Hello,

We supply joint modules to builders of small robot arms and camera heads, who fit them into their own machines. We need a brushless serial bus servo for 24 V, with a driven horn on one face and a free-turning horn opposite, so that a U-shaped link is held on both sides.

We expect to take 1,500 a year at no more than 160 euros each, with any tooling recovered in the first year.

It must hold 1.47 N m for long spells (1.5 kg at 100 mm), give 4.41 N m for a few seconds, and run free at 70 rpm. Each horn also takes 40 N sideways, and the driven one a 20 N push along its axis. It turns endlessly, reports its absolute angle in steps of 0.1° or finer from power-up, and may have 1° of free play.

The body may be 32 mm wide and 52 mm long. Along the axis, everything must fit in 50 mm. The limit on mass is 125 g. The link swings past the end nearest the axis, so nothing there may reach beyond 20 mm from the axis.

Our links measure 41.5 mm between their arms, and have four M3 screws on a 14 mm circle round an 8 mm hole in each arm. The hole centres the driven arm. Some users fit their own arm, with the common 25-tooth, 5.96 mm spline.

Our brackets use M2.5 screws in two rows, 14.5 and 26.5 mm from the driven arm's inner face. Each long side has one screw 4 mm from the axis, in the first row, and two at 28 mm. The far end has four, 16 mm apart in each row; the near end has two, 16 mm apart, in the first row.

Bus (RS485) and supply pass from servo to servo through our four-pole Mini-SPOX leads, 2.5 mm pitch. A stalled servo may draw 3 A.

Use is indoors and dry, at 10 to 35 °C. Stripped gears are our commonest repair, so service must reach the output gear without disturbing the wiring.

Regards

## Design

## What 4.41 N m asks of a 41.5 mm gap

The link fixes the horn faces 41.5 mm apart. Motor, reduction, angle sensor and electronics must fit between them.

I choose a bought coreless brushless motor, 17 mm across and 18 mm long, giving 18 mN m at 2.3 A and turning at 24,700 rpm without load. Speed sets the ratio: 24,700 / 70 = 353. With an assumed efficiency of 0.7, stall torque is 0.018 × 352.8 × 0.7 = 4.4 N m. There is almost no margin, so friction matters throughout.

Holding 1.47 N m needs 6 mN m at the motor, or 0.76 A. The 7 Ω winding then makes 0.76² × 7 = 4 W of heat.

## Folding the train beside the motor

| Choice | Taken | Alternative | Why the alternative loses |
|---|---|---|---|
| Motor position | parallel to the output | behind it, on the same axis | gears and bearings take 18.7 mm with the cover over them, and the motor 18; 4.8 mm is left for two horns, magnet and board |
| Path of the gears | zigzag, motor 24.3 mm from the output | straight line | the centres add up to 40 mm; a 52 mm body leaves 29 inside its plates |
| Stages | four | three equal ones of 7.1 | the last wheel is 78 × 0.4 = 31.2 mm across; a 32 mm body has 27.5 inside its plates and walls |
| Gear material | hardened steel | moulded acetal | the last pinion's root sees about 470 MPa |
| Output bearings | ball | bronze bushes | 520 N × 0.12 × 3 mm = 0.19 N m lost at stall |
| Case | milled | die-cast | three dies at an assumed 15,000 euros each add 30 euros per servo in the first year, and the seats still need milling |

The output axis lies 11.25 mm from the near end, just outside its 20.1 mm wheel. This keeps the corners inside the link's swing.

## Teeth sized for a stall

The stages are 12:44 and 10:54 at module 0.3, then 10:40 and 11:49 at module 0.4. Together they give 352.8.

At stall the last mesh carries 4.41 N m / 9.8 mm = 450 N. On a 5 mm face at module 0.4 that is 225 MPa, or about 470 MPa with a form factor of 2.1. All teeth are therefore case-hardened 16MnCr5. Its roots take about 860 MPa endlessly, against 800 with the notch counted. The flanks see 190 × 2.5 × √(450 / (5 × 4.4) × 60 / 49) = 2,400 MPa, about all they bear in brief loads; they must be worked out to ISO 6336, and the face widened if they fall short.

The last three pinions are cut on their own spindles. Each wheel is pressed over its pinion's shortened teeth while both are soft, then laser-welded. The teeth carry the torque positively, and the pair is hardened as one.

The wheels overlap in plan, with at least 0.3 mm between faces. Beside the second wheel the third spindle narrows to 3.1 mm, leaving 0.17 mm.

## Carrying the output and the spindles

Two 686 bearings carry the output shaft, 13.15 mm apart between centres. The mesh's normal force is 479 N. With 40 N on the horn, in the worst direction for each bearing, the front one takes 200 + 60 = 260 N and the rear one 279 + 20 = 300 N, against a static rating of 440 N. The 20 N push passes through a shim into the rear bearing.

The spindles run in phosphor-bronze bushes. The worst one carries 370 N at stall on 3 × 2.9 mm, which is 42 MPa; the bronze takes 120 at standstill and 40 in motion. At rated torque it is a third of that, but to turn under 4.41 N m this bush, the third spindle's rear one, must grow by 0.5 mm, and the front one, loaded nearly as high, by 0.2 mm.

## Two horns, one of them free

The driven horn has a 25-tooth spline, 5.96 mm across and engaged over 3.2 mm. It is 0.01 mm tight on the flanks, and its screw draws it home. The flutes are round, because the shop has no hob for V-shaped serrations. The hollow 5.48 mm neck behind the spline sees 150 MPa of shear at stall, and 210 in its corners; its core yields at about 340.

The idler horn turns on a bronze bush round a stainless ring, which is screwed to a stub on the rear cover. The ring's face sits 0.2 mm below the horn's: flush with it, the ring would rub on the free arm as the horn floats by 0.1 mm. With 40 N at the link's face, 4 mm out, the stub's root sees about 16 MPa, and the 1.2 mm skin round it at most 6 × 160 / (π × 3 × 1.2²) = 71; the alloy yields at 275.

## Angle, current and heat

A magnet on the output shaft's rear end faces a 12-bit sensor on the board, 1 mm away. It reads the output itself, in steps of 360 / 4096 = 0.088°.

At 24 V the winding alone would draw 24 / 7 = 3.4 A, so the motor bridge limits stall to a mean of 2.3 A. Paste round the motor's can carries heat into the aluminium case.

The case may reach 75 °C, and metal that hot burns a hand, so six plates of 1 mm polycarbonate cover it. The two on the covers leave the screw heads free. The four on the sides stick to the middle case alone, so the front cover still comes off. The user peels off the plate under a bracket, which then sits on bare metal, and cuts the plate to cover what the bracket leaves open. The bracket grows hot too, and so may the horns and the link, which stay bare; the machine's builder must guard them.

Two bus sockets, one in each long side, are wired in parallel. The motor's leads pass the board's end and plug into its rear face. No cable crosses the joint.

## Making 1,500 sets without moulds

| Pieces | Material | Process and what it asks |
|---|---|---|
| Middle case, two covers | aluminium 6061-T6 | milled, black anodised; round pocket corners, gear-side seats cut in one set-up |
| Motor pinion, three spindles, three wheels, output shaft | 16MnCr5 | turned, hobbed, case-hardened; spindles and shaft ground on their journals |
| Seven bushes | phosphor bronze | turned and reamed in one holding |
| Two horns | aluminium 7075-T6 | turned, drilled, tapped; driven one broached |
| Idler ring | stainless steel 303 | turned |
| Magnet holder | brass C360 | turned |
| Board | FR4, four layers | etched and soldered |
| Two insulators | PET | laser-cut |
| Six plates over the case, in three shapes | polycarbonate | routed from 1 mm sheet, then backed with adhesive tape; on the four side plates it covers only what meets the middle case, and the two long ones take it on opposite faces |

Two involute hobs cut all the gears. Motor, bearings, magnet, sockets, plugs, dowels, shims and screws are bought.

## Building it, and reaching a stripped gear

1. Press the rear bearing, three bushes and two dowels into the middle case.
2. Slide the motor in from behind and screw it to the gear deck.
3. Put in the output shaft, then the first, third and second gears, as they overlap.
4. Lower the front cover, with its bearing, bushes and plate, over the dowels; fit five screws.
5. Fit the board, press in the motor's plugs and close the rear cover, with its plate.
6. Fit the idler, then the driven horn.
7. Stick the four side plates to the middle case.

For a repair, the driven horn and front cover come off. The second gear is lifted out, then the third, whose wheel lies over the output wheel. The shaft slides out of the rear bearing, and its 5.9 mm magnet holder passes the 6 mm bore. The board stays shut in. The motor pinion is bonded to the motor and cannot be changed this way.

## Check against the request

| Target | Verdict |
|---|---|
| Hold 1.47 N m | to be tested; estimated rise 40 K, so about 75 °C at 35 °C ambient; the plastic plates that keep hands off the metal hold heat in, and the drive cuts out at 80 °C, so they must be on it in the test |
| 4.41 N m for seconds | to be tested; needs tooth and bush friction of 0.12 or less, two longer bushes, and the last mesh's flanks worked out |
| 70 rpm free | missed with any drag: 70.0 by calculation, with no margin for drag in the gears; the motor needs a faster winding, chosen after a drag test, and stall current rises in step |
| 40 N on each horn, 20 N push | met; bearings at 300 of 440 N, idler's cover at 71 of 275 MPa |
| Endless turn, 0.1° absolute | met, 0.088° steps |
| Free play 1° | to be tested; about 0.5° estimated |
| Body 32 × 52 mm | met, 30.5 × 48.5 over the plates |
| 50 mm along the axis | met, 45.4 over the screw heads |
| 125 g | not shown; about 120 g estimated: 110 g for the servo, 8 g for the plates, and 2 g for the board's components, leads and grease; the missing switches and fuses must be added, and a first set weighed |
| 20 mm swing | met, 19.0 at the plates' corners |
| Links and brackets | met in size, once the plate under the bracket is peeled off; the free arm clears the idler ring by 0.2 mm, or 0.1 mm when the horn floats inward, and must be tested for rubbing |
| 25-tooth spline | missed: count and diameter agree, but the flutes are round, so a user's own arm may not fit; a hob for V-shaped serrations must be bought, and the horn's broach made to match; the serrations' angle and depth must first be measured on such arms |
| Bus leads, passed on | met; two four-pole sockets at 2.5 mm, with an RS485 transceiver |
| 3 A at stall | met, 2.3 A at most; with an 8% faster winding 2.5 A, the rating of the motor's plug, so a still faster one needs a larger plug |
| Indoors, dry | met; there are no seals |
| Output gear without touching wiring | met |
| 160 euros | not costed; milling without dies, shared hobs and stock bearings serve it; makers' prices for 1,500 are needed before release, with hobs and broaches paid off in the first year |

Limits that stay open:

- Running continuously at rated torque makes about 10 W of heat, and needs a metal bracket or pauses; the buyer must say how long it runs so.
- A one-sided crank shorter than 28 mm overloads the front bearing at stall, unless the idler shares its load. I must ask whether users fit such cranks; they would need a larger bearing.
- The sockets carry 3 A, so a chain cannot feed two stalled servos through one socket. An electronic fuse at each socket must cut off above 3 A; room for it on the board is to be worked out.
- There is no brake; a load may sink when power is cut. Switches that close without power must then short the motor's windings: 1.47 N m drives 0.53 A × 7 Ω = 3.7 V, so the load sinks at 3.7 / 24 × 70 = 11 rpm. The switches' type, and room for them on the board, are to be worked out.

Still missing from the model:

- Needed before release: shorting switches, socket fuses, faster winding, longer bushes for the third spindle, V-shaped spline.

design.py (build123d, millimetres) builds the pieces and their assembly, and ends with product, the parts list, where each made piece names the folder of its shop programs. Its other words: bodies: what moves as one, the first standing still; joins: how the copies of a body hold; joints: a tree, each at 0 in the pose drawn; couples: gears, screws, belts and cables; cables: drawn only; order: each copy with the way it comes from, and how far; show: about six seconds of the product at work; yearly: how many are made in a year; spec: the ratings, loads, sizes and flows of such a product; drives: what moves each axis; tools: tool points with their payload. Part 1 of 2:

FILE: design.py
"""Brushless serial bus servo, 24 V, 4.41 N m at stall, 352.8 : 1, with a driven and an idler horn.

The pieces are drawn in the servo's own frame: Z along the output axis toward the driven horn, from the
middle of the case; Y toward the near end; X across. SERVO stands that frame on the far end.
"""
import math

from build123d import *


# ---- case
CASE_W, CASE_L, CASE_D = 28.5, 46.5, 34
NEAR_END = 11.25  # from the axis
FAR_END = NEAR_END - CASE_L
CASE_MID = NEAR_END - CASE_L / 2
FRONT, REAR = CASE_D / 2, -CASE_D / 2
FRONT_SEAM, REAR_SEAM = FRONT - 8, REAR + 4.5
CORNER_CHAMFER, RIM_CHAMFER, LEAD = 1, 0.4, 0.3
WALL, SKIN, LIP = 1.25, 1.2, 0.8  # side walls, cover faces and bearing lips
POCKET_R, FINE_R = 2.6, 1.6  # pocket corners

# ---- threads: pitch, tap drill
THREADS = {1.6: (0.35, 1.25), 2: (0.4, 1.6), 2.5: (0.45, 2.05), 3: (0.5, 2.5)}
REAM_STOCK = 0.1

# ---- cover screws and what locates the covers
SCREW_PITCH_X, SCREW_PITCH_Y = 22, 40
CORNERS = [(i * SCREW_PITCH_X / 2, CASE_MID + j * SCREW_PITCH_Y / 2) for i, j in ((1, 1), (-1, 1), (-1, -1), (1, -1))]
CBORE_D, SCREW_CLEAR = 4.5, 2.2
FRONT_CBORE, REAR_CBORE = 2.6, 2.3
FRONT_SCREW_L, REAR_SCREW_L = 10, 6
FRONT_TAP, REAR_TAP = 5.4, 4.8  # thread depths from the seams
FIFTH, FIFTH_CBORE_D, FIFTH_CBORE = (-11.2, -22.85), 4, 1.9  # the extra screw of the output face
FIFTH_CLEAR, FIFTH_SCREW_L, FIFTH_TAP = 1.9, 10, 4.6
POST_R, FIFTH_POST_R = 2.2, 1.7
DOWELS, DOWEL_D, DOWEL_L, DOWEL_OVER, DOWEL_PLAY = [(-12, 3.25), (5, -33)], 2, 6, 0.005, 0.02  # m6 in H7, shut in blind holes
DOWEL_REAM, DOWEL_DRILL, DOWEL_POST_R = 3.2, 3.8, 1.9
SPIGOTS, SPIGOT_D, SPIGOT_H, SPIGOT_PLAY, SPIGOT_ROOM = CORNERS[::3], 3.6, 0.8, 0.06, 1  # along one side, so the cover fits one way only

# ---- M2.5 mounting holes: 24 x 12 in the long sides, 16 x 12 in the far end, two 16 apart in the near end
MOUNT_D, MOUNT_CSK, MOUNT_Z, MOUNT_X = 2.5, 3, 6, 8
MOUNT_NEAR_Y, MOUNT_FAR_Y = -4, -28
MOUNT_TAP, MOUNT_TAP_NEAR = 3, 2.5
MOUNT_HOLES = (  # mouth, outward direction, thread depth
    [((s * CASE_W / 2, y, z), (s, 0, 0), MOUNT_TAP) for s in (1, -1)
     for y, z in ((MOUNT_NEAR_Y, MOUNT_Z), (MOUNT_FAR_Y, MOUNT_Z), (MOUNT_FAR_Y, -MOUNT_Z))]
    + [((s * MOUNT_X, FAR_END, t * MOUNT_Z), (0, -1, 0), MOUNT_TAP) for s in (1, -1) for t in (1, -1)]
    + [((s * MOUNT_X, NEAR_END, MOUNT_Z), (0, 1, 0), MOUNT_TAP_NEAR) for s in (1, -1)])

# ---- gear train; stage 1 is at the motor, stage 4 at the output
MODULE = {1: 0.3, 2: 0.3, 3: 0.4, 4: 0.4}
PINION_TEETH = {1: 12, 2: 10, 3: 10, 4: 11}
WHEEL_TEETH = {1: 44, 2: 54, 3: 40, 4: 49}
WHEEL_Z = {1: 7.8, 2: 12.2, 3: 9.4, 4: 3.8}  # rear faces
WHEEL_B = {1: 1.3, 2: 1.5, 3: 2.5, 4: 5}
BEARING_ANGLE = {4: -68, 3: -93, 2: 153, 1: -63}  # from each wheel's axis to its pinion's
PRESSURE_ANGLE, SHIFT = 20, 0.4  # pinions are shifted out, wheels in
BACKLASH = {1: 0.03, 2: 0.03, 3: 0.025, 4: 0.025}  # taken off the wheels' teeth, which stay as hardened
GEAR_ROOM = 0.26
# Each wheel is pressed on the tips of its pinion's shortened teeth while both are soft, and laser-welded at the stub's end.
# The pair is then case-hardened as one, and ground on its journals.
STUB_D, STUB_GRIP, STUB_PLAY = {1: 3.3, 2: 4.3, 3: 4.7}, 0.025, 0.02
STUB_MOUTH = 0.2  # by which the wheel's countersink is wider than the stub
RATIO = {n: WHEEL_TEETH[n] / PINION_TEETH[n] for n in MODULE}


def polar(radius, degrees, centre=(0, 0)):
    return centre[0] + radius * math.cos(math.radians(degrees)), centre[1] + radius * math.sin(math.radians(degrees))


def pinion_d(stage):
    return MODULE[stage] * (PINION_TEETH[stage] + 2 + 2 * SHIFT)


def wheel_d(stage):
    return MODULE[stage] * (WHEEL_TEETH[stage] + 2 - 2 * SHIFT)


# Axis n carries wheel n and pinion n + 1; axis 0 is the motor. TURN brings the teeth into mesh.
AXES, TURN = {4: (0, 0)}, {4: 0}
for n in (4, 3, 2, 1):
    AXES[n - 1] = polar(MODULE[n] * (PINION_TEETH[n] + WHEEL_TEETH[n]) / 2, BEARING_ANGLE[n], AXES[n])
    TURN[n - 1] = (BEARING_ANGLE[n] + 180 + 180 / PINION_TEETH[n] + (BEARING_ANGLE[n] - TURN[n]) * RATIO[n]) % 360

# ---- floors of the pockets
DECK, WHEEL_FLOOR, ROOF = 7.4, 3.3, 14.3
DECK_POCKET_W, DECK_POCKET_Y, DECK_POCKET_MOTOR_R = 25, (-20.5, -6.5), 8.7
PARTS_CEILING, WELL_CEILING, WELL_END = -9, 2.1, -25.5
BEARING_WALL, BUSH_BOSS_R, MOTOR_RING_R = 1.2, 3.3, 9.5

# ---- flanged bushes of hard-drawn CuSn8: bore, outside, flange, length in the seat
# Their bores close when they are pressed in, and the journals' play allows for it. The third spindle's two bear 14 MPa at rated torque and 42 at stall;
# the bronze takes 40 in motion and 120 at rest.
SMALL_BUSH, LARGE_BUSH, NOSED_BUSH = (2, 4, 4.8, 1.5), (3, 5, 5.8, 3), (3, 5, 5.8, 1.55)
BUSH_FLANGE, BUSH_GRIP, BUSH_ROOM, JOURNAL_PLAY, END_PLAY = 0.3, 0.02, 0.55, 0.03, 0.08
BUSH_NOSE, NOSE_RELIEF = 0.5, 0.2  # a slimmer end that carries the bore on into the reamer's room
REAR_BUSH = {1: (SMALL_BUSH, DECK), 2: (SMALL_BUSH, DECK), 3: (LARGE_BUSH, WHEEL_FLOOR)}
FRONT_BUSH = {1: SMALL_BUSH, 2: SMALL_BUSH, 3: NOSED_BUSH}
NECK_D, NECK_R, JOURNAL_EDGE = 3.1, 0.25, 0.2  # the third spindle's neck, where the second wheel passes it

# ---- output shaft and its bearings
# Both are of size 686, which is 3.5 wide open and 5 with shields, with a static rating of 440 N. At stall, with the rated 40 N on the horn, the front one takes 260 N and the rear one 300.
# A crank shorter than 27 that is stalled needs the idler to share its load.
BEARING_BORE, BEARING_D, FRONT_BEARING_B, REAR_BEARING_B = 6, 13, 3.5, 5
BEARING_GRIP, LIP_W = 0.01, 0.7  # the outer rings are pressed in, up to a lip
JOURNAL_D = BEARING_BORE - 0.005  # the shaft slides in, so that the cover goes on and off with no force on the balls
BAFFLE_T, BAFFLE_RELIEF, BAFFLE_GAP = 1, 0.3, 0.2  # the cover shields the front bearing, and closes in on the horn's hub
FRONT_BEARING_Z, REAR_BEARING_Z = FRONT - BAFFLE_T - BAFFLE_RELIEF - FRONT_BEARING_B, WHEEL_FLOOR - REAR_BEARING_B
BAY_CEILING = REAR_BEARING_Z - LIP
SHOULDER_D, SHOULDER_R = 7.2, 0.5
SHIM_D, SHIM_T = 8, 0.2  # picked from 0.1 to 0.3 to set the end float
RECESS_D, RECESS_HUB_D, RECESS_DEPTH, RECESS_R = 15.8, 7.6, 3.4, 0.5
JOURNAL_REAR = REAR_BEARING_Z - 0.2
TAIL_D, TAIL_L = 4, 3.5
# Servo spline 25T, 5.96 across, with an M3 centre thread. It has the standard's crests, but round flutes for V ones: the shop has no serration hob
SPLINE_TEETH, SPLINE_D, SPLINE_ROOT_D, FLUTE_D = 25, 5.96, 5.5, 0.65
SPLINE_GRIP, SPLINE_ROOM = 0.01, 0.05  # the horn is tight on the flanks and clear of crests and roots; its screw draws it home
SPLINE_Z, SHAFT_END, SHAFT_TAP = 18, 21.7, 6
# The neck is hardened with the rest; at stall it bears 150 MPa of shear, 210 in its corners.
SPLINE_NECK_D, SPLINE_NECK_R, SPLINE_NECK_Z = 5.48, 0.5, (15.85, 17.55)  # room for the hob to run out

# ---- horns: four M3 holes on a 14 circle
HORN_D, HORN_PCD, HORN_CSK, HORN_GAP, HORN_EDGE = 18.8, 14, 3.4, 1, 0.2
HORN_T, HORN_BOSS_D, HORN_BOSS_H, HORN_HUB_L = 2.5, 8, 2, 1.8
HORN_Z = FRONT + HORN_GAP
HORN_TOP = HORN_Z + HORN_T + HORN_BOSS_H
CHIP_GROOVE_D, CHIP_GROOVE_W, CENTRE_CLEAR = 6.2, 0.5, 3.2
IDLER_T, IDLER_TURN = 3, 39.5
IDLER_FACE = REAR - HORN_GAP - IDLER_T
IDLER_BORE, IDLER_SEAT_D, IDLER_RECESS_D, IDLER_PLAY, IDLER_FLOAT = 8, 9.6, 10.3, 0.05, 0.1
RING_D, RING_CBORE_D, RING_CBORE = 10, 6, 1.5
RING_DROP = 0.2  # by which the ring's face lies below the idler's, clear of the free arm
RING_FLANGE, RING_LIFT, WASHER_D, WASHER_T = 0.4, 0.05, 10, 0.2
GREASE_GROOVE_D, GREASE_GROOVE_Z, GREASE_GROOVE_W = 7.5, 1.25, 1.1  # round the ring's barrel
# The idler turns on a bronze bush, whose flange meets the washer and whose end meets the ring's flange
IDLER_BUSH, IDLER_COLLAR = (IDLER_BORE, IDLER_SEAT_D, 10.4, IDLER_T - RING_DROP - RING_FLANGE - IDLER_FLOAT), HORN_GAP - WASHER_T - IDLER_FLOAT
IDLER_STEP = IDLER_BUSH[3] - 0.1
STUB_OUT_D, STUB_OUT_H, STUB_IN_D, STUB_IN_TOP = 5, 1.2, 6, -14.2  # the idler's stub and the boss behind it
CENTRE_HEAD_D, CENTRE_HEAD_H = 5, 1.8
HORN_SCREW_L, IDLER_SCREW_L = 6, 5

# ---- motor
MOTOR_D, MOTOR_L, MOTOR_FACE, MOTOR_PLAY, MOTOR_LEAD = 17, 18, 5.8, 0.1, 0.5
PILOT_D, PILOT_H, PILOT_PLAY = 5, 1.1, 0.04
MOTOR_SHAFT_D, MOTOR_FLAT, MOTOR_PINION_Z, MOTOR_PINION_B, BOND_GAP = 2, 0.2, 7, 2.8, 0.03
MOTOR_PCD, MOTOR_SCREW_ANGLE, MOTOR_SCREW_L, MOTOR_END = 11, -20, 4, 3.2
ROTOR_D, CSK_D = 9, 4.5
MOTOR_SCREWS = [polar(MOTOR_PCD / 2, MOTOR_SCREW_ANGLE + k * 180, AXES[0]) for k in range(2)]

# ---- angle sensor
MAGNET_D, MAGNET_H, MAGNET_PLAY, CHIP_H, MAGNET_GAP = 5, 3, 0.08, 0.9, 1
MAGNET_Z = REAR_SEAM + CHIP_H + MAGNET_GAP
HOLDER_D, HOLDER_EDGE = BEARING_BORE - 0.1, 0.2  # it passes the bearing, so the output gear is changed from the front alone

# ---- bus sockets, Molex 5268 Mini-SPOX, four pins at 2.5, in a window of each long side
WINDOW_Y, WINDOW_L, WINDOW_H, SOCKET_RECESS = -5.5, 12.6, 5.1, 1.5
SOCKET_L, SOCKET_H, SOCKET_REACH, SOCKET_BACK, SOCKET_WALL = 12.4, 4.9, 6.6, 1.3, 0.65
SOCKET_PITCH, SOCKET_PIN_D, SOCKET_PIN_H, SOCKET_HOLE = 2.5, 0.7, 1.9, 0.85
SOCKET_TAIL = 0.8  # the 3.5 tails are cropped to this beyond the board after soldering
SOCKET_X = CASE_W / 2 - SOCKET_RECESS - SOCKET_REACH
SOCKET_PINS = [(k - 1.5) * SOCKET_PITCH for k in range(4)]

# ---- board and the film under it
BOARD_T, BOARD_GAP, BOARD_END = 1, 0.3, -28.6  # it ends short of the motor's leads
BOARD_Z = REAR_SEAM - BOARD_T
BOARD_SCREWS, BOARD_HOLE, BOARD_POST_R = [(9.8, -16.6), (-9.8, -16.6), (0, 7.5)], 1.8, 1.9
BOARD_SCREW_L, BOARD_TAP = 4, 3.8
FILM_T, FILM_GAP = 0.2, 0.4
INSULATOR_D, INSULATOR_T, INSULATOR_FLAT = 16, 0.1, 5.5

# ---- the motor's leads pass the board's end, and their two keyed plugs are pressed straight down into Molex Pico-EZmate sockets on its rear face
PHASE_PINS, PHASE_AT, HALL_PINS, HALL_AT = 4, (3.1, -21.5), 5, (-5.2, -21.5)
PLUG_PITCH, PLUG_SIDE, PLUG_H, PLUG_KEY, PLUG_GRIP = 1.2, 0.9, 1.3, 0.5, 0.03
HEADER_BACK, HEADER_MOUTH, HEADER_H, HEADER_WALL, HEADER_FLOOR = 2, 2.5, 1.4, 0.6, 0.25
LEAD_Y, LEAD_PITCH, LEAD_ARCH, POWER_WIRE, SIGNAL_WIRE = -31.2, 0.8, 2.8, 0.7, 0.6

# ---- plates that keep hands off the hot case; those on its sides stick to the middle case alone, and peel off where a bracket goes
PLATE_T, PLATE_ROOM, PLATE_CORNER_R = 1, 0.5, 1

SERVO = Location(Plane(origin=(0, 0, PLATE_T - FAR_END), x_dir=(-1, 0, 0), z_dir=(0, 1, 0)))
UP = (Align.CENTER, Align.CENTER, Align.MIN)
DOWN = (Align.CENTER, Align.CENTER, Align.MAX)


# ---------------------------------------------------------------- outlines

def case_outline():
    with BuildSketch() as outline:
        with Locations((0, CASE_MID)):
            Rectangle(CASE_W, CASE_L)
        chamfer(outline.vertices(), CORNER_CHAMFER)
    return outline.sketch


def room(posts, corner, inset=WALL, far=None):
    """What lies inside the walls and clear of the posts [(centres, radius), ...], with round corners."""
    top, bottom = NEAR_END - inset - corner, (FAR_END + inset if far is None else far) + corner
    with BuildSketch() as core:
        with Locations((0, (top + bottom) / 2)):
            Rectangle(CASE_W - 2 * (inset + corner), top - bottom)
        for centres, radius in posts:
            with Locations(*centres):
                Circle(radius + corner, mode=Mode.SUBTRACT)
    with BuildSketch() as grown:
        for face in core.faces():
            if face.area > 1:
                offset(face, amount=corner, kind=Kind.ARC, mode=Mode.ADD)
    return grown.sketch


def front_pockets():
    """Outline and ceiling of the front cover's three steps: third wheel, second wheel, lightening."""
    dowels = (DOWELS, DOWEL_POST_R)
    heads = [(CORNERS, CBORE_D / 2 + LIP), ([FIFTH], FIFTH_CBORE_D / 2 + LIP), dowels, ([AXES[4]], BEARING_D / 2 + BEARING_WALL)]
    return [(room([(CORNERS, POST_R), ([FIFTH], FIFTH_POST_R), dowels], FINE_R), FRONT_BEARING_Z),
            (room(heads, FINE_R), ROOF),
            (room(heads + [([AXES[1], AXES[2], AXES[3]], BUSH_BOSS_R)], POCKET_R), FRONT - SKIN)]


def gear_pockets():
    """Outline and floor of the middle case's gear deck, and of the output wheel's pit."""
    with BuildSketch() as pit:
        Circle(wheel_d(4) / 2 + GEAR_ROOM)
        with Locations(AXES[3]):
            Circle(LARGE_BUSH[2] / 2 + GEAR_ROOM)
    with BuildSketch() as deck:
        add(pit.sketch)
        with Locations((0, sum(DECK_POCKET_Y) / 2)):
            RectangleRounded(DECK_POCKET_W, DECK_POCKET_Y[1] - DECK_POCKET_Y[0], POCKET_R)
        with Locations(AXES[1]):
            Circle(wheel_d(1) / 2 + GEAR_ROOM)
        with Locations(AXES[0]):
            Circle(DECK_POCKET_MOTOR_R)
    return [(deck.sketch, DECK), (pit.sketch, WHEEL_FLOOR)]


def bay_pockets():
    """Outline and ceiling of the middle case's three rear steps: over the board, electronics bay, lightening wells."""
    posts = [(CORNERS, POST_R), (BOARD_SCREWS, BOARD_POST_R)]
    bosses = [([AXES[4]], BEARING_D / 2 + BEARING_WALL), ([AXES[3]], BUSH_BOSS_R), ([AXES[0]], MOTOR_RING_R)]
    return [(room(posts, POCKET_R), PARTS_CEILING),
            (room(posts, POCKET_R, far=WELL_END), BAY_CEILING),
            (room(posts + bosses, POCKET_R, far=WELL_END), WELL_CEILING)]


def rear_pockets():
    """Outline and floor of the rear cover's two steps: down to the idler's boss, and round it."""
    posts = [(CORNERS, CBORE_D / 2 + LIP)]
    return [(room(posts, FINE_R), STUB_IN_TOP), (room(posts + [([AXES[4]], STUB_IN_D / 2)], FINE_R), REAR + SKIN)]


def board_outline():
    return room([(CORNERS, CBORE_D / 2 + LIP + BOARD_GAP)], FINE_R - BOARD_GAP, WALL + BOARD_GAP, far=BOARD_END)


def film_outline():
    return room([(CORNERS, CBORE_D / 2 + LIP + FILM_GAP), ([AXES[4]], STUB_IN_D / 2 + FILM_GAP)], FINE_R, WALL + FILM_GAP)


def insulator_outline():
    """A disc with a flat that leaves the leads free."""
    with BuildSketch() as outline:
        Circle(INSULATOR_D / 2)
        split(bisect_by=Plane.XZ.offset(INSULATOR_FLAT), keep=Keep.BOTTOM)
    return outline.sketch


def gear_outline(module, teeth, shift, thinned=0.0, across=None):
    """Involute teeth with root fillets, one on +X; across shortens them to that diameter."""
    alpha, pitch_r = math.radians(PRESSURE_ANGLE), module * teeth / 2
    base_r, root_r = pitch_r * math.cos(alpha), pitch_r - module * (1.25 - shift)
    tip_r = across / 2 if across else pitch_r + module * (1 + shift)
    fillet_r = 0.38 * module
    foot_r = max(base_r, root_r + fillet_r)

    def half(r):
        roll = math.acos(min(1, base_r / r))
        thick = (math.pi / 2 + 2 * shift * math.tan(alpha)) / teeth - thinned / (2 * pitch_r)
        return math.degrees(thick + math.tan(alpha) - alpha - math.tan(roll) + roll)

    gap = 180 / teeth
    with BuildSketch() as outline:
        with BuildLine():
            for k in range(teeth):
                mid = 2 * gap * k
                for side in (-1, 1):
                    ThreePointArc(*[polar(r, mid + side * half(r)) for r in (foot_r, (foot_r + tip_r) / 2, tip_r)])
                ThreePointArc(*[polar(tip_r, mid + side * half(tip_r)) for side in (-1, 0, 1)])
                ThreePointArc(polar(foot_r, mid + half(foot_r)), polar(root_r, mid + gap), polar(foot_r, mid + 2 * gap - half(foot_r)))
        make_face()
    return outline.sketch


def pinion_outline(stage, across=None, play=0.0):
    return gear_outline(MODULE[stage], PINION_TEETH[stage], SHIFT + play / MODULE[stage], across=across)


def wheel_outline(stage):
    return gear_outline(MODULE[stage], WHEEL_TEETH[stage], -SHIFT, BACKLASH[stage])


def wheel_bore(stage):
    """The toothed hole by which a wheel grips the next pinion."""
    return pinion_outline(stage + 1, STUB_D[stage] - STUB_GRIP, STUB_PLAY)


def motor_shaft_outline(play=0.0):
    """Round, with a flat toward +X."""
    with BuildSketch() as outline:
        Circle((MOTOR_SHAFT_D + play) / 2)
        split(bisect_by=Plane.YZ.offset((MOTOR_SHAFT_D + play) / 2 - MOTOR_FLAT), keep=Keep.BOTTOM)
    return outline.sketch


def flutes(grip=0.0):
    """The spline's 25 flutes, one on +X."""
    with BuildSketch() as outline:
        with PolarLocations((SPLINE_ROOT_D + FLUTE_D) / 2, SPLINE_TEETH):
            Circle((FLUTE_D + grip) / 2)
    return outline.sketch


def horn_spline_outline():
    with BuildSketch() as outline:
        Circle((SPLINE_D + SPLINE_ROOM) / 2)
        add(flutes(SPLINE_GRIP), mode=Mode.SUBTRACT)
        Circle((SPLINE_ROOT_D + SPLINE_ROOM) / 2)
    return outline.sketch


def section(*points):
    """Half section (radius, z) of a turned piece."""
    with BuildSketch(Plane.XZ) as half:
        Polygon(*points, align=None)
    return half.sketch


def drilled_depth(d, depth):
    return depth + 1.6 * THREADS[d][0]


def drill_point(d):
    return d / 2 / math.tan(math.radians(59))


def tapped_hole(d, depth, mouth=None):
    """Cutter for a blind thread that runs from z = 0 downward."""
    core, floor, mouth = THREADS[d][1] / 2, -drilled_depth(d, depth), (mouth or d) / 2
    lead = [(mouth, 0), (d / 2, d / 2 - mouth)] if mouth > d / 2 else [(mouth, 0)]
    with BuildPart() as cutter:
        revolve(section((0, 0), *lead, (d / 2, -depth), (core, -depth), (core, floor), (0, floor - drill_point(2 * core))), Axis.Z)
    return cutter.part


def dowel_hole(d):
    pilot = DOWEL_D - REAM_STOCK
    with BuildPart() as cutter:
        revolve(section((0, 0), (d / 2 + 0.15, 0), (d / 2, -0.15), (d / 2, -DOWEL_REAM), (pilot / 2, -DOWEL_REAM),
                        (pilot / 2, -DOWEL_DRILL), (0, -DOWEL_DRILL - drill_point(pilot))), Axis.Z)
    return cutter.part


def seat(d, depth, lead=LEAD):
    """Cutter for a flat-bottomed seat with a lead-in, from z = 0 downward."""
    with BuildPart() as cutter:
        revolve(section((0, 0), (d / 2 + lead, 0), (d / 2, -lead), (d / 2, -depth), (0, -depth)), Axis.Z)
    return cutter.part


def bush_seat(bush):
    """Cutter for a seat that is reamed as deep as its bush, with room for the reamer below."""
    r, length = bush[1] / 2, bush[3]
    with BuildPart() as cutter:
        add(seat(2 * r, length, 0.15))
        Cylinder(r - REAM_STOCK / 2, length + BUSH_ROOM, align=DOWN)
    return cutter.part


def facing(z, points, way=1):
    """Places on the level z, whose own Z points along way."""
    return Locations(*[Location((*p, z), (0 if way > 0 else 180, 0, 0)) for p in points])


# ---------------------------------------------------------------- case

def make_front_cover():
    with BuildPart() as cover:
        extrude(Plane.XY.offset(FRONT_SEAM) * case_outline(), FRONT - FRONT_SEAM)
        chamfer(cover.edges().group_by(Axis.Z)[-1], RIM_CHAMFER)
        for outline, ceiling in front_pockets():
            extrude(Plane.XY.offset(FRONT_SEAM) * outline, ceiling - FRONT_SEAM, dir=(0, 0, 1), mode=Mode.SUBTRACT)
        with facing(FRONT_BEARING_Z, [AXES[4]], -1):
            add(seat(BEARING_D - BEARING_GRIP, FRONT_BEARING_B), mode=Mode.SUBTRACT)
            Cylinder(BEARING_D / 2 - LIP_W, FRONT_BEARING_B + BAFFLE_RELIEF, align=DOWN, mode=Mode.SUBTRACT)
        with facing(FRONT, [AXES[4]]):
            Hole(HORN_BOSS_D / 2 + BAFFLE_GAP)
        for axis, bush in FRONT_BUSH.items():
            with facing(ROOF, [AXES[axis]], -1):
                add(bush_seat(bush), mode=Mode.SUBTRACT)
        with facing(FRONT_SEAM, DOWELS, -1):
            add(dowel_hole(DOWEL_D + DOWEL_PLAY), mode=Mode.SUBTRACT)
        with facing(FRONT, CORNERS):
            CounterBoreHole(SCREW_CLEAR / 2, CBORE_D / 2, FRONT_CBORE)
        with facing(FRONT, [FIFTH]):
            CounterBoreHole(FIFTH_CLEAR / 2, FIFTH_CBORE_D / 2, FIFTH_CBORE)
    return cover.part


def make_middle_case():
    with BuildPart() as case:
        extrude(Plane.XY.offset(REAR_SEAM) * case_outline(), FRONT_SEAM - REAR_SEAM)
        with facing(REAR_SEAM, SPIGOTS, -1):
            Cylinder(SPIGOT_D / 2, SPIGOT_H, align=UP)
        chamfer(case.edges().group_by(Axis.Z)[0], 0.15)
        # gear side
        for outline, floor in gear_pockets():
            extrude(Plane.XY.offset(floor) * outline, FRONT_SEAM - floor, dir=(0, 0, 1), mode=Mode.SUBTRACT)
        with facing(WHEEL_FLOOR, [AXES[4]]):
            add(seat(BEARING_D - BEARING_GRIP, REAR_BEARING_B), mode=Mode.SUBTRACT)
            Cylinder(BEARING_D / 2 - LIP_W, REAR_BEARING_B + LIP, align=DOWN, mode=Mode.SUBTRACT)
        for axis, (bush, floor) in REAR_BUSH.items():
            with facing(floor, [AXES[axis]]):
                add(bush_seat(bush), mode=Mode.SUBTRACT)
        with facing(FRONT_SEAM, DOWELS):
            add(dowel_hole(DOWEL_D), mode=Mode.SUBTRACT)
        with facing(FRONT_SEAM, CORNERS):
            add(tapped_hole(2, FRONT_TAP), mode=Mode.SUBTRACT)
        with facing(FRONT_SEAM, [FIFTH]):
            add(tapped_hole(1.6, FIFTH_TAP), mode=Mode.SUBTRACT)
        # electronics side and motor bore
        for outline, ceiling in bay_pockets():
            extrude(Plane.XY.offset(REAR_SEAM) * outline, ceiling - REAR_SEAM, dir=(0, 0, 1), mode=Mode.SUBTRACT)
        with facing(PARTS_CEILING, [AXES[0]], -1):
            add(seat(MOTOR_D + MOTOR_PLAY, MOTOR_FACE - PARTS_CEILING, MOTOR_LEAD), mode=Mode.SUBTRACT)
        with facing(MOTOR_FACE, [AXES[0]], -1):
            add(seat(PILOT_D + PILOT_PLAY, DECK - MOTOR_FACE), mode=Mode.SUBTRACT)
        with facing(DECK, MOTOR_SCREWS):
            CounterSinkHole(SCREW_CLEAR / 2, CSK_D / 2, DECK - MOTOR_FACE, counter_sink_angle=90)
        for corner in CORNERS:
            proud = SPIGOT_H if corner in SPIGOTS else 0
            with facing(REAR_SEAM - proud, [corner], -1):
                add(tapped_hole(2, REAR_TAP + proud), mode=Mode.SUBTRACT)
        with facing(REAR_SEAM, BOARD_SCREWS, -1):
            add(tapped_hole(1.6, BOARD_TAP), mode=Mode.SUBTRACT)
        # port windows and mounting holes
        with facing(REAR_SEAM, [(0, WINDOW_Y)]):
            Box(CASE_W, WINDOW_L, WINDOW_H, align=UP, mode=Mode.SUBTRACT)
        for mouth, outward, depth in MOUNT_HOLES:
            with Locations(Plane(origin=mouth, z_dir=outward)):
                add(tapped_hole(MOUNT_D, depth, MOUNT_CSK), mode=Mode.SUBTRACT)
    return case.part


def make_rear_cover():
    with BuildPart() as cover:
        extrude(Plane.XY.offset(REAR) * case_outline(), REAR_SEAM - REAR)
        chamfer(cover.edges().group_by(Axis.Z)[0], RIM_CHAMFER)
        with facing(REAR, [AXES[4]], -1):  # the idler's stub
            Cylinder((STUB_OUT_D - IDLER_PLAY) / 2, STUB_OUT_H, align=UP)
        chamfer(cover.edges().group_by(Axis.Z)[0], 0.2)
        for outline, floor in rear_pockets():
            extrude(Plane.XY.offset(floor) * outline, REAR_SEAM - floor, dir=(0, 0, 1), mode=Mode.SUBTRACT)
        with facing(REAR_SEAM, SPIGOTS):
            add(seat(SPIGOT_D + SPIGOT_PLAY, SPIGOT_ROOM, 0.15), mode=Mode.SUBTRACT)
        with facing(REAR, CORNERS, -1):
            CounterBoreHole(SCREW_CLEAR / 2, CBORE_D / 2, REAR_CBORE)
        with facing(REAR - STUB_OUT_H, [AXES[4]], -1):
            Hole(1.5)
    return cover.part


def make_motor_insulator():  # keeps the motor's can off the board's tracks and vias
    with BuildPart() as disc:
        extrude(insulator_outline(), INSULATOR_T, dir=(0, 0, 1))
    return disc.part


def make_insulating_film():
    with BuildPart() as film:
        extrude(film_outline(), FILM_T, dir=(0, 0, 1))
    return film.part


def make_cover_plate():  # the same for both covers
    with BuildPart() as plate:
        extrude(case_outline(), PLATE_T, dir=(0, 0, 1))
        for places, d in (([AXES[4]], HORN_D + 2 * PLATE_ROOM), (CORNERS, CBORE_D), ([FIFTH], FIFTH_CBORE_D)):
            with facing(PLATE_T, places):
                Hole(d / 2)
    return plate.part


def make_side_plate():  # for either long side, with an opening for the bus socket; the two take their tape on opposite faces
    with BuildPart() as plate:
        with BuildSketch(Plane.YZ):
            with Locations((CASE_MID, 0)):
                Rectangle(CASE_L, CASE_D)
            with Locations((WINDOW_Y, REAR_SEAM + WINDOW_H / 2)):
                RectangleRounded(WINDOW_L + 2 * PLATE_ROOM, WINDOW_H + 2 * PLATE_ROOM, PLATE_CORNER_R, mode=Mode.SUBTRACT)
        extrude(amount=PLATE_T)
    return plate.part


def make_end_plate():  # for either end
    with BuildPart() as plate:
        with BuildSketch(Plane.XZ):
            Rectangle(CASE_W, CASE_D)
        extrude(amount=PLATE_T)
    return plate.part


# ---------------------------------------------------------------- gears

def spindle_steps(axis):
    """Diameter, start and end of each length of a pinion spindle, rear to front, by name."""
    bush, floor = REAR_BUSH[axis]
    low, high = floor + BUSH_FLANGE + END_PLAY, ROOF - BUSH_FLANGE - END_PLAY
    wheel_rear, wheel_front = WHEEL_Z[axis], WHEEL_Z[axis] + WHEEL_B[axis]
    tip, stub = pinion_d(axis + 1), STUB_D[axis]
    end = ROOF + FRONT_BUSH[axis][3] + 0.2
    if axis == 3:  # its front journal leaves no room for a shoulder; spur teeth give no thrust, and the seat's floor limits the float
        high, end = ROOF - BUSH_FLANGE - 0.2, ROOF + FRONT_BUSH[axis][3] + BUSH_ROOM - END_PLAY
    middle = {1: {"stub": (stub, low, wheel_front), "teeth": (tip, wheel_front, high)},
              2: {"teeth": (tip, low, wheel_rear), "stub": (stub, wheel_rear, high)},
              3: {"teeth": (tip, low, wheel_rear), "stub": (stub, wheel_rear, wheel_front), "neck": (NECK_D, wheel_front, high)}}[axis]
    return {"rear journal": (bush[0] - JOURNAL_PLAY, floor - bush[3] + 0.1, low), **middle, "front journal": (FRONT_BUSH[axis][0] - JOURNAL_PLAY, high, end)}


def stub_end(axis):
    """The level at which the wheel goes on, and the way in which that end looks."""
    steps = spindle_steps(axis)
    return (steps["stub"][2], 1) if steps["stub"][1] > steps["teeth"][1] else (steps["stub"][1], -1)


def make_spindle(axis):  # pinions too small for a ground bore are cut on their own axles
    steps, (level, way), r = spindle_steps(axis), stub_end(axis), STUB_D[axis] / 2
    with BuildPart() as spindle:
        for name, (d, start, end) in steps.items():
            if name in ("teeth", "stub"):
                extrude(Plane.XY.offset(start) * pinion_outline(axis + 1, d), end - start, dir=(0, 0, 1))
            else:
                with Locations((0, 0, start)):
                    Cylinder(d / 2, end - start, align=UP)
        if "neck" in steps:
            fillet(spindle.edges().filter_by_position(Axis.Z, level - 0.01, level + 0.01).filter_by(lambda e: e.is_closed), NECK_R)
        revolve(section((r - LEAD, level), (r + LEAD, level), (r + LEAD, level - 2 * way * LEAD)), Axis.Z, mode=Mode.SUBTRACT)  # lead-in for the wheel
        ends = spindle.edges().group_by(Axis.Z)
        chamfer(ends[0] + ends[-1], JOURNAL_EDGE)
    return spindle.part


def make_first_spindle():
    return make_spindle(1)


def make_second_spindle():
    return make_spindle(2)


def make_third_spindle():
    return make_spindle(3)


def make_wheel(stage):  # its countersunk face, z = 0, goes on first and seats on the pinion's full teeth
    mouth = (STUB_D[stage] + STUB_MOUTH) / 2
    with BuildPart() as wheel:
        extrude(wheel_outline(stage), WHEEL_B[stage], dir=(0, 0, 1))
        extrude(wheel_bore(stage), WHEEL_B[stage], dir=(0, 0, 1), mode=Mode.SUBTRACT)
        Cone(mouth, 0, mouth, align=UP, mode=Mode.SUBTRACT)
    return wheel.part


def make_first_wheel():
    return make_wheel(1)


def make_second_wheel():
    return make_wheel(2)


def make_third_wheel():
    return make_wheel(3)


def make_motor_pinion():  # driven by the shaft's flat and bonded, which spares the motor's bearings a press
    with BuildPart() as pinion:
        extrude(pinion_outline(1), MOTOR_PINION_B, dir=(0, 0, 1))
        extrude(motor_shaft_outline(BOND_GAP), MOTOR_PINION_B, dir=(0, 0, 1), mode=Mode.SUBTRACT)
    return pinion.part


def bush_outside(outside, length, nose=0.0):
    """Diameter and level along the outside of a bush, from its plain end to its flange."""
    seat_d, slim = outside + BUSH_GRIP, outside - NOSE_RELIEF
    lead = [(slim - 0.2, -length - nose), (slim, 0.1 - length - nose), (slim, -length)] if nose else [(seat_d - 0.3, -length)]
    return [*lead, (seat_d, 0.15 - length), (seat_d, 0)]


def make_bush(bore, outside, flange, length, nose=0.0, collar=BUSH_FLANGE):
    r = bore / 2
    with BuildPart() as bush:
        revolve(section((r, -length - nose), *[(d / 2, z) for d, z in bush_outside(outside, length, nose)], (flange / 2, 0),
                        (flange / 2, collar), (r + 0.1, collar), (r, collar - 0.1)), Axis.Z)
    return bush.part


def make_small_bush():
    return make_bush(*SMALL_BUSH)


def make_large_bush():
    return make_bush(*LARGE_BUSH)


def make_nosed_bush():
    return make_bush(*NOSED_BUSH, nose=BUSH_NOSE)


def make_idler_bush():
    return make_bush(*IDLER_BUSH, collar=IDLER_COLLAR)


def make_output_shaft():
    tail, journal, shoulder, crest = (TAIL_D - BOND_GAP) / 2, JOURNAL_D / 2, SHOULDER_D / 2, SPLINE_D / 2
    end, rear_shoulder, neck = JOURNAL_REAR - TAIL_L, WHEEL_FLOOR + SHIM_T, sum(SPLINE_NECK_Z) / 2
    with BuildPart() as shaft:
        revolve(section((0, end), (tail - LEAD, end), (tail, end + LEAD), (tail, JOURNAL_REAR),
                        (journal - 0.2, JOURNAL_REAR), (journal, JOURNAL_REAR + 0.2), (journal, rear_shoulder),
                        (shoulder, rear_shoulder), (shoulder, FRONT_BEARING_Z), (journal, FRONT_BEARING_Z),
                        (journal, neck), (crest, neck), (crest, SHAFT_END - LEAD), (crest - LEAD, SHAFT_END), (0, SHAFT_END)), Axis.Z)
        with BuildSketch(Plane.XZ):
            with Locations((SPLINE_NECK_D / 2 + SPLINE_NECK_R, neck)):
                SlotCenterToCenter(SPLINE_NECK_Z[1] - SPLINE_NECK_Z[0], 2 * SPLINE_NECK_R, rotation=90)
        revolve(axis=Axis.Z, mode=Mode.SUBTRACT)
        extrude(Plane.XY.offset(WHEEL_Z[4]) * wheel_outline(4), WHEEL_B[4], dir=(0, 0, 1))
        corner = shaft.edges().filter_by_position(Axis.Z, WHEEL_Z[4] + 1, FRONT_BEARING_Z - 1).filter_by(GeomType.CIRCLE).filter_by(lambda e: e.is_closed)
        fillet(corner, SHOULDER_R)
        with BuildSketch(Plane.XY.offset(WHEEL_Z[4])):
            Circle(RECESS_D / 2)
            Circle(RECESS_HUB_D / 2, mode=Mode.SUBTRACT)
        extrude(amount=RECESS_DEPTH, mode=Mode.SUBTRACT)
        fillet(shaft.edges(Select.LAST).filter_by(GeomType.CIRCLE).group_by(Axis.Z)[-1], RECESS_R)
        extrude(Plane.XY.offset(neck) * flutes(), SHAFT_END - neck, dir=(0, 0, 1), mode=Mode.SUBTRACT)
        with facing(SHAFT_END, [AXES[4]]):
            add(tapped_hole(3, SHAFT_TAP, 3.4), mode=Mode.SUBTRACT)
    return shaft.part


def make_magnet_holder():
    length, pocket, bore = JOURNAL_REAR - MAGNET_Z, (MAGNET_D + MAGNET_PLAY) / 2, TAIL_D / 2
    r, e = HOLDER_D / 2, HOLDER_EDGE
    with BuildPart() as holder:
        revolve(section((pocket, 0), (r - e, 0), (r, e), (r, length), (bore + e, length), (bore, length - e), (bore, MAGNET_H), (pocket, MAGNET_H)), Axis.Z)
    return holder.part


# ---------------------------------------------------------------- horns

def horn_holes():
    return [polar(HORN_PCD / 2, 90 * k) for k in range(4)]


def make_output_horn():
    rim, boss, top, web = HORN_D / 2, HORN_BOSS_D / 2, HORN_TOP - HORN_Z, SHAFT_END - HORN_Z
    minor, mouth, start, e = (SPLINE_ROOT_D + SPLINE_ROOM) / 2, CHIP_GROOVE_D / 2, SPLINE_Z - HORN_Z, HORN_EDGE
    with BuildPart() as horn:
        revolve(section((mouth + LEAD, -HORN_HUB_L), (boss - e, -HORN_HUB_L), (boss, e - HORN_HUB_L), (boss, 0), (rim - e, 0), (rim, e), (rim, HORN_T - e),
                        (rim - e, HORN_T), (boss, HORN_T), (boss, top - e), (boss - e, top), (CENTRE_CLEAR / 2, top),
                        (CENTRE_CLEAR / 2, web), (mouth, web), (mouth, web - CHIP_GROOVE_W), (minor, web - CHIP_GROOVE_W),
                        (minor, start), (mouth, start - LEAD), (mouth, LEAD - HORN_HUB_L)), Axis.Z)
        extrude(Plane.XY.offset(start - LEAD) * horn_spline_outline(), web - CHIP_GROOVE_W - start + LEAD, dir=(0, 0, 1), mode=Mode.SUBTRACT)
        with facing(HORN_T, horn_holes()):
            CounterSinkHole(1.5, HORN_CSK / 2, counter_sink_angle=90)
    return horn.part


def make_idler_horn():
    rim, bore, e = HORN_D / 2, IDLER_SEAT_D / 2, HORN_EDGE
    with BuildPart() as horn:
        revolve(section((bore, LEAD), (bore + LEAD, 0), (rim - e, 0), (rim, e), (rim, IDLER_T - e), (rim - e, IDLER_T),
                        (IDLER_RECESS_D / 2, IDLER_T), (IDLER_RECESS_D / 2, IDLER_STEP), (bore, IDLER_STEP)), Axis.Z)
        with facing(IDLER_T, horn_holes()):
            CounterSinkHole(1.5, HORN_CSK / 2, counter_sink_angle=90)
    return horn.part


def make_idler_ring():
    """The screw clamps its web on the end of the stub; its foot stands just clear of the cover."""
    top, barrel, socket, foot = REAR - IDLER_FACE - RING_DROP, (IDLER_BORE - IDLER_PLAY) / 2, STUB_OUT_H, RING_LIFT
    with BuildPart() as ring:
        revolve(section((STUB_OUT_D / 2, foot + 0.2), (STUB_OUT_D / 2 + 0.2, foot), (barrel - 0.1, foot), (barrel, foot + 0.1),
                        (barrel, GREASE_GROOVE_Z), (GREASE_GROOVE_D / 2, GREASE_GROOVE_Z),
                        (GREASE_GROOVE_D / 2, GREASE_GROOVE_Z + GREASE_GROOVE_W), (barrel, GREASE_GROOVE_Z + GREASE_GROOVE_W),
                        (barrel, top - RING_FLANGE), (RING_D / 2, top - RING_FLANGE),
                        (RING_D / 2, top - 0.1), (RING_D / 2 - 0.1, top), (RING_CBORE_D / 2, top), (RING_CBORE_D / 2, top - RING_CBORE),
                        (CENTRE_CLEAR / 2, top - RING_CBORE), (CENTRE_CLEAR / 2, socket), (STUB_OUT_D / 2, socket)), Axis.Z)
    return ring.part


# ---------------------------------------------------------------- board

def socket_holes():
    return [(side * SOCKET_X, WINDOW_Y + side * y) for side in (1, -1) for y in SOCKET_PINS]


def make_board():
    with BuildPart() as board:
        extrude(board_outline(), BOARD_T, dir=(0, 0, 1))
        for places, d in ((BOARD_SCREWS, BOARD_HOLE), (socket_holes(), SOCKET_HOLE)):
            with facing(BOARD_T, places):
                Hole(d / 2)
    return board.part


# ---------------------------------------------------------------- bought parts

def make_socket_housing():
    """The pins' row lies on the Y axis, and the mouth looks along +X."""
    back, floor, key = 0.9, 2, 1.1
    with BuildPart() as housing:
        with BuildSketch(Plane.YZ.offset(-SOCKET_BACK)) as shell:
            Rectangle(SOCKET_L, SOCKET_H, align=(Align.CENTER, Align.MIN))
            chamfer(shell.vertices().group_by(Axis.X)[-1].sort_by(Axis.Y)[0], key)
        extrude(amount=SOCKET_BACK + SOCKET_REACH)
        with BuildSketch(Plane.YZ.offset(floor)) as mouth:
            with Locations((0, SOCKET_H / 2)):
                Rectangle(SOCKET_L - 2 * SOCKET_WALL, SOCKET_H - 2 * SOCKET_WALL)
            chamfer(mouth.vertices().group_by(Axis.X)[-1].sort_by(Axis.Y)[0], key - 0.4)
        extrude(amount=SOCKET_REACH - floor, mode=Mode.SUBTRACT)
        with Locations((back, 0, 0)):  # open behind, where the pins turn down
            Box(back + SOCKET_BACK, SOCKET_L - 2 * key, SOCKET_H, align=(Align.MAX, Align.CENTER, Align.MIN), mode=Mode.SUBTRACT)
        with Locations((SOCKET_REACH, 0, SOCKET_H / 2 + 0.4)):  # slits that let the latching wall spring
            Box(3, SOCKET_L, 0.4, align=(Align.MAX, Align.CENTER, Align.CENTER), mode=Mode.SUBTRACT)
        with BuildSketch(Plane.YZ.offset(back)):
            with Locations(*[(y, SOCKET_PIN_H) for y in SOCKET_PINS]):
                Circle(SOCKET_PIN_D / 2)
        extrude(amount=floor - back, mode=Mode.SUBTRACT)
    return housing.part


def make_socket_pin():
    with BuildPart() as pin:
        with BuildLine(Plane.XZ):
            FilletPolyline((0, -BOARD_T - SOCKET_TAIL), (0, SOCKET_PIN_H), (SOCKET_REACH - 0.8, SOCKET_PIN_H), radius=0.6)
        with BuildSketch(Plane.XY.offset(-BOARD_T - SOCKET_TAIL)):
            Circle(SOCKET_PIN_D / 2)
        sweep()
        chamfer(pin.edges().sort_by(Axis.X)[-1], 0.2)
    return pin.part


def plug_outline(pins, grip=0.0):
    """The leads leave toward +Y; one corner is cut off as a key."""
    with BuildSketch() as outline:
        with Locations((0, (HEADER_MOUTH - HEADER_BACK) / 2)):
            Rectangle((pins - 1) * PLUG_PITCH + 2 * PLUG_SIDE + grip, HEADER_BACK + HEADER_MOUTH - 2 * HEADER_WALL)
        chamfer(outline.vertices().group_by(Axis.Y)[0].sort_by(Axis.X)[0], PLUG_KEY)
    return outline.sketch


def make_header(pins):
    """An open tray with its solder tails behind, and a gap in front for the leads."""
    span = (pins - 1) * PLUG_PITCH
    with BuildPart() as header:
        with Locations((0, (HEADER_MOUTH - HEADER_BACK) / 2)):
            Box(span + 2 * (PLUG_SIDE + HEADER_WALL), HEADER_BACK + HEADER_MOUTH, HEADER_H, align=UP)
        with Locations((0, -HEADER_BACK)):
            with GridLocations(PLUG_PITCH, 0, pins, 1):
                Box(0.3, 0.5, 0.15, align=UP)
        extrude(Plane.XY.offset(HEADER_FLOOR) * plug_outline(pins), HEADER_H, dir=(0, 0, 1), mode=Mode.SUBTRACT)
        with Locations((0, HEADER_MOUTH, HEADER_FLOOR)):
            Box(span + POWER_WIRE + 0.2, 2 * HEADER_WALL, HEADER_H, align=UP, mode=Mode.SUBTRACT)
    return header.part


def make_plug(pins):
    with BuildPart() as plug:
        extrude(plug_outline(pins, PLUG_GRIP), PLUG_H, dir=(0, 0, 1))
        chamfer(plug.edges().group_by(Axis.Z)[0], 0.2)
    return plug.part


def make_motor_stator():
    """Can with cup winding, bearings and Hall board; the mounting face is z = 0."""
    r, bore, chamber = MOTOR_D / 2, MOTOR_SHAFT_D / 2 + 0.02, ROTOR_D / 2 + 0.25
    with BuildPart() as stator:
        revolve(section((bore, PILOT_H), (PILOT_D / 2 - 0.15, PILOT_H), (PILOT_D / 2, PILOT_H - 0.15), (PILOT_D / 2, 0), (r - 0.4, 0), (r, -0.4),
                        (r, 0.4 - MOTOR_L), (r - 0.4, -MOTOR_L), (0, -MOTOR_L), (0, 1 - MOTOR_L), (bore, 1 - MOTOR_L), (bore, MOTOR_END - MOTOR_L),
                        (chamber, MOTOR_END - MOTOR_L), (chamber, -MOTOR_END - 0.5), (bore, -MOTOR_END - 0.5)), Axis.Z)
        with PolarLocations(MOTOR_PCD / 2, 2):
            Hole(1, MOTOR_END)
    return stator.part


def make_motor_rotor():
    with BuildPart() as rotor:
        with Locations((0, 0, 1.1 - MOTOR_L)):
            Cylinder(MOTOR_SHAFT_D / 2, MOTOR_L - 1.1 + MOTOR_PINION_Z - MOTOR_FACE, align=UP)
        extrude(Plane.XY.offset(MOTOR_PINION_Z - MOTOR_FACE) * motor_shaft_outline(), MOTOR_PINION_B, dir=(0, 0, 1))
        with Locations((0, 0, MOTOR_END + 0.1 - MOTOR_L)):
            Cylinder(ROTOR_D / 2, MOTOR_L - 2 * MOTOR_END - 0.7, align=UP)
    return rotor.part


def make_bearing_inner(b):
    r, land = BEARING_BORE / 2, 3.85
    with BuildPart() as ring:
        revolve(section((r + 0.15, 0), (land, 0), (land, b), (r + 0.15, b), (r, b - 0.15), (r, 0.15)), Axis.Z)
    return ring.part


def make_bearing_outer(d, b):
    """Outer ring with the room of its balls, cage and shields."""
    r, land, shield = d / 2, d / 2 - 0.8, 3.9
    with BuildPart() as ring:
        revolve(section((shield, 0.2), (land, 0.2), (land, 0), (r - 0.15, 0), (r, 0.15), (r, b - 0.15), (r - 0.15, b),
                        (land, b), (land, b - 0.2), (shield, b - 0.2)), Axis.Z)
    return ring.part


def make_washer(bore, outside, thickness):
    with BuildPart() as washer:
        Cylinder(outside / 2, thickness, align=UP)
        Hole(bore / 2 + 0.03)
    return washer.part


def make_magnet():
    with BuildPart() as magnet:
        Cylinder(MAGNET_D / 2, MAGNET_H, align=UP)
        chamfer(magnet.edges().filter_by(GeomType.CIRCLE), 0.2)
    return magnet.part

def make_dowel():
    with BuildPart() as dowel:
        Cylinder((DOWEL_D + DOWEL_OVER) / 2, DOWEL_L, align=UP)
        chamfer(dowel.edges().filter_by(GeomType.CIRCLE), 0.2)
    return dowel.part


def shank(d, length):
    return (0, -length), (0.38 * d, -length), (d / 2, 0.12 * d - length)


def make_cap_screw(d, length, head, key):
    with BuildPart() as screw:
        revolve(section(*shank(d, length), (d / 2, 0), (head / 2, 0), (head / 2, d - 0.15), (head / 2 - 0.15, d),
                        (0, d)), Axis.Z)
        with BuildSketch(Plane.XY.offset(d)):
            RegularPolygon(key / 2, 6, major_radius=False)
        extrude(amount=-0.55 * d, mode=Mode.SUBTRACT)
        with Locations((0, 0, 0.45 * d)):
            Cone(0, key / 2, 0.2 * key, align=DOWN, mode=Mode.SUBTRACT)
    return screw.part


def make_countersunk_screw(d, length, head, key):
    with BuildPart() as screw:
        revolve(section(*shank(d, length), (d / 2, (d - head) / 2), (head / 2, 0), (0, 0)), Axis.Z)
        with BuildSketch():
            RegularPolygon(key / 2, 6, major_radius=False)
        extrude(amount=-0.4 * d, mode=Mode.SUBTRACT)
    return screw.part


def make_pan_screw(d, length, head, height):
    with BuildPart() as screw:
        with BuildSketch(Plane.XZ):
            with BuildLine():
                Polyline((0, height), *shank(d, length), (d / 2, 0), (head / 2, 0), (head / 2, 0.35 * height))
                TangentArc((head / 2, 0.35 * height), (0.33 * head, 0.9 * height), tangent=(0, 1))
                TangentArc((0, height), (0.33 * head, 0.9 * height), tangent=(1, 0))
            make_face()
        revolve(axis=Axis.Z)
        for plane in (Plane.XZ, Plane.YZ):  # cross recess
            with BuildSketch(plane):
                Polygon((-0.1 * head, 0.15 * height), (0.1 * head, 0.15 * height), (0.32 * head, height), (-0.32 * head, height), align=None)
            extrude(amount=0.07 * head, both=True, mode=Mode.SUBTRACT)
        with Locations((0, 0, height)):
            Cone(0.07 * head, 0.18 * head, 0.85 * height, align=DOWN, mode=Mode.SUBTRACT)
    return screw.part


# ---------------------------------------------------------------- assembly

def at(centre, z=0, turn=0, way=1):
    """Place of a copy at that level of the servo, turned about its axis; way -1 turns it to face the rear."""
    return SERVO * Pos(*centre, z) * Rot(0, 0, turn) * Rot(0 if way > 0 else 180, 0, 0)


def point(centre, z):
    return [round(v, 4) for v in at(centre, z).position]


if __name__ == "__main__":
    OUT = AXES[4]
    small_bush, dowel = make_small_bush(), make_dowel()
    housing, pin = make_socket_housing(), make_socket_pin()
    cover_plate, side_plate, end_plate = make_cover_plate(), make_side_plate(), make_end_plate()
    front_screw, rear_screw = make_cap_screw(2, FRONT_SCREW_L, 3.8, 2), make_cap_screw(2, REAR_SCREW_L, 3.8, 2)
    motor_screw, board_screw = make_countersunk_screw(2, MOTOR_SCREW_L, 4.48, 1.3), make_pan_screw(1.6, BOARD_SCREW_L, 3.2, 1.3)
    sockets = [at((side * SOCKET_X, WINDOW_Y), REAR_SEAM, 90 - 90 * side) for side in (1, -1)]
    assembly = Compound(children=[
        at(OUT) * make_middle_case(),  # Middle case-1
        at(OUT) * make_front_cover(),  # Front cover-1
        at(OUT) * make_rear_cover(),  # Rear cover-1
        *[at(p, FRONT_SEAM - DOWEL_L / 2) * dowel for p in DOWELS],  # Dowel
        *[at(p, FRONT - FRONT_CBORE) * front_screw for p in CORNERS],  # Front screw
        at(FIFTH, FRONT - FIFTH_CBORE) * make_cap_screw(1.6, FIFTH_SCREW_L, 3, 1.5),  # Fifth screw-1
        *[at(p, REAR + REAR_CBORE, way=-1) * rear_screw for p in CORNERS],  # Rear screw
        at(AXES[0], MOTOR_FACE, MOTOR_SCREW_ANGLE) * make_motor_stator(),  # Motor stator-1
        at(AXES[0], MOTOR_FACE, TURN[0]) * make_motor_rotor(),  # Motor rotor-1
        at(AXES[0], MOTOR_FACE - MOTOR_L - INSULATOR_T) * make_motor_insulator(),  # Motor insulator-1
        *[at(p, DECK) * motor_screw for p in MOTOR_SCREWS],  # Motor screw
        at(AXES[0], MOTOR_PINION_Z, TURN[0]) * make_motor_pinion(),  # Motor pinion-1
        at(AXES[1], 0, TURN[1]) * make_first_spindle(),  # First spindle-1
        at(AXES[1], WHEEL_Z[1] + WHEEL_B[1], TURN[1], -1) * make_first_wheel(),  # First wheel-1
        at(AXES[2], 0, TURN[2]) * make_second_spindle(),  # Second spindle-1
        at(AXES[2], WHEEL_Z[2], TURN[2]) * make_second_wheel(),  # Second wheel-1
        at(AXES[3], 0, TURN[3]) * make_third_spindle(),  # Third spindle-1
        at(AXES[3], WHEEL_Z[3], TURN[3]) * make_third_wheel(),  # Third wheel-1
        *[at(AXES[n], DECK) * small_bush for n in (1, 2)],  # Small bush
        *[at(AXES[n], ROOF, way=-1) * small_bush for n in (1, 2)],  # Small bush
        at(AXES[3], ROOF, way=-1) * make_nosed_bush(),  # Nosed bush-1
        at(AXES[3], WHEEL_FLOOR) * make_large_bush(),  # Large bush-1
        at(OUT) * make_output_shaft(),  # Output shaft-1
        at(OUT, FRONT_BEARING_Z) * make_bearing_inner(FRONT_BEARING_B),  # Front bearing inner ring-1
        at(OUT, FRONT_BEARING_Z) * make_bearing_outer(BEARING_D, FRONT_BEARING_B),  # Front bearing outer ring-1
        at(OUT, REAR_BEARING_Z) * make_bearing_inner(REAR_BEARING_B),  # Rear bearing inner ring-1
        at(OUT, REAR_BEARING_Z) * make_bearing_outer(BEARING_D, REAR_BEARING_B),  # Rear bearing outer ring-1
        at(OUT, WHEEL_FLOOR) * make_washer(BEARING_BORE, SHIM_D, SHIM_T),  # Shim-1
        at(OUT, HORN_Z) * make_output_horn(),  # Output horn-1
        at(OUT, HORN_TOP) * make_pan_screw(3, HORN_SCREW_L, CENTRE_HEAD_D, CENTRE_HEAD_H),  # Horn screw-1
        at(OUT, MAGNET_Z) * make_magnet_holder(),  # Magnet holder-1
        at(OUT, MAGNET_Z) * make_magnet(),  # Magnet-1
        at(OUT, BOARD_Z) * make_board(),  # Board-1
        *[at(p, BOARD_Z, way=-1) * board_screw for p in BOARD_SCREWS],  # Board screw
        *[place * housing for place in sockets],  # Bus socket
        *[place * Pos(0, y, 0) * pin for place in sockets for y in SOCKET_PINS],  # Socket pin
        at(PHASE_AT, BOARD_Z, way=-1) * make_header(PHASE_PINS),  # Phase socket-1
        at(HALL_AT, BOARD_Z, way=-1) * make_header(HALL_PINS),  # Hall socket-1
        at(PHASE_AT, BOARD_Z - HEADER_FLOOR, way=-1) * make_plug(PHASE_PINS),  # Phase plug-1
        at(HALL_AT, BOARD_Z - HEADER_FLOOR, way=-1) * make_plug(HALL_PINS),  # Hall plug-1
        at(OUT, REAR + SKIN) * make_insulating_film(),  # Insulating film-1
        at(OUT, REAR, way=-1) * make_washer(IDLER_BORE, WASHER_D, WASHER_T),  # Thrust washer-1
        at(OUT, REAR - HORN_GAP, IDLER_TURN, -1) * make_idler_horn(),  # Idler horn-1
        at(OUT, REAR - HORN_GAP) * make_idler_bush(),  # Idler bush-1
        at(OUT, REAR, way=-1) * make_idler_ring(),  # Idler ring-1
        at(OUT, IDLER_FACE + RING_DROP + RING_CBORE, way=-1) * make_pan_screw(3, IDLER_SCREW_L, CENTRE_HEAD_D, CENTRE_HEAD_H),  # Idler screw-1
        *[at(OUT, z) * cover_plate for z in (FRONT, REAR - PLATE_T)],  # Cover plate
        *[at((x, 0)) * side_plate for x in (CASE_W / 2, -CASE_W / 2 - PLATE_T)],  # Side plate
        *[at((0, y)) * end_plate for y in (NEAR_END + PLATE_T, FAR_END)],  # End plate
    ])


def copies(name, first, last):
    return [f"{name}-{k}" for k in range(first, last + 1)]


def screw(name, d, length):
    return {"bought": name, "material": "steel", "finish": "nickel", "threads": [{"male": True, "d": d, "pitch": THREADS[d][0], "from": [0, 0, 0], "to": [0, 0, -length]}]}


def hinge(name, axis, z):
    return {"name": name, "type": "hinge", "on": "case", "moves": name, "at": point(AXES[axis], z), "axis": FORWARD}


def put(names, way, travel=25):
    return {"put": [names] if isinstance(names, str) else names, "from": way, "travel": travel}
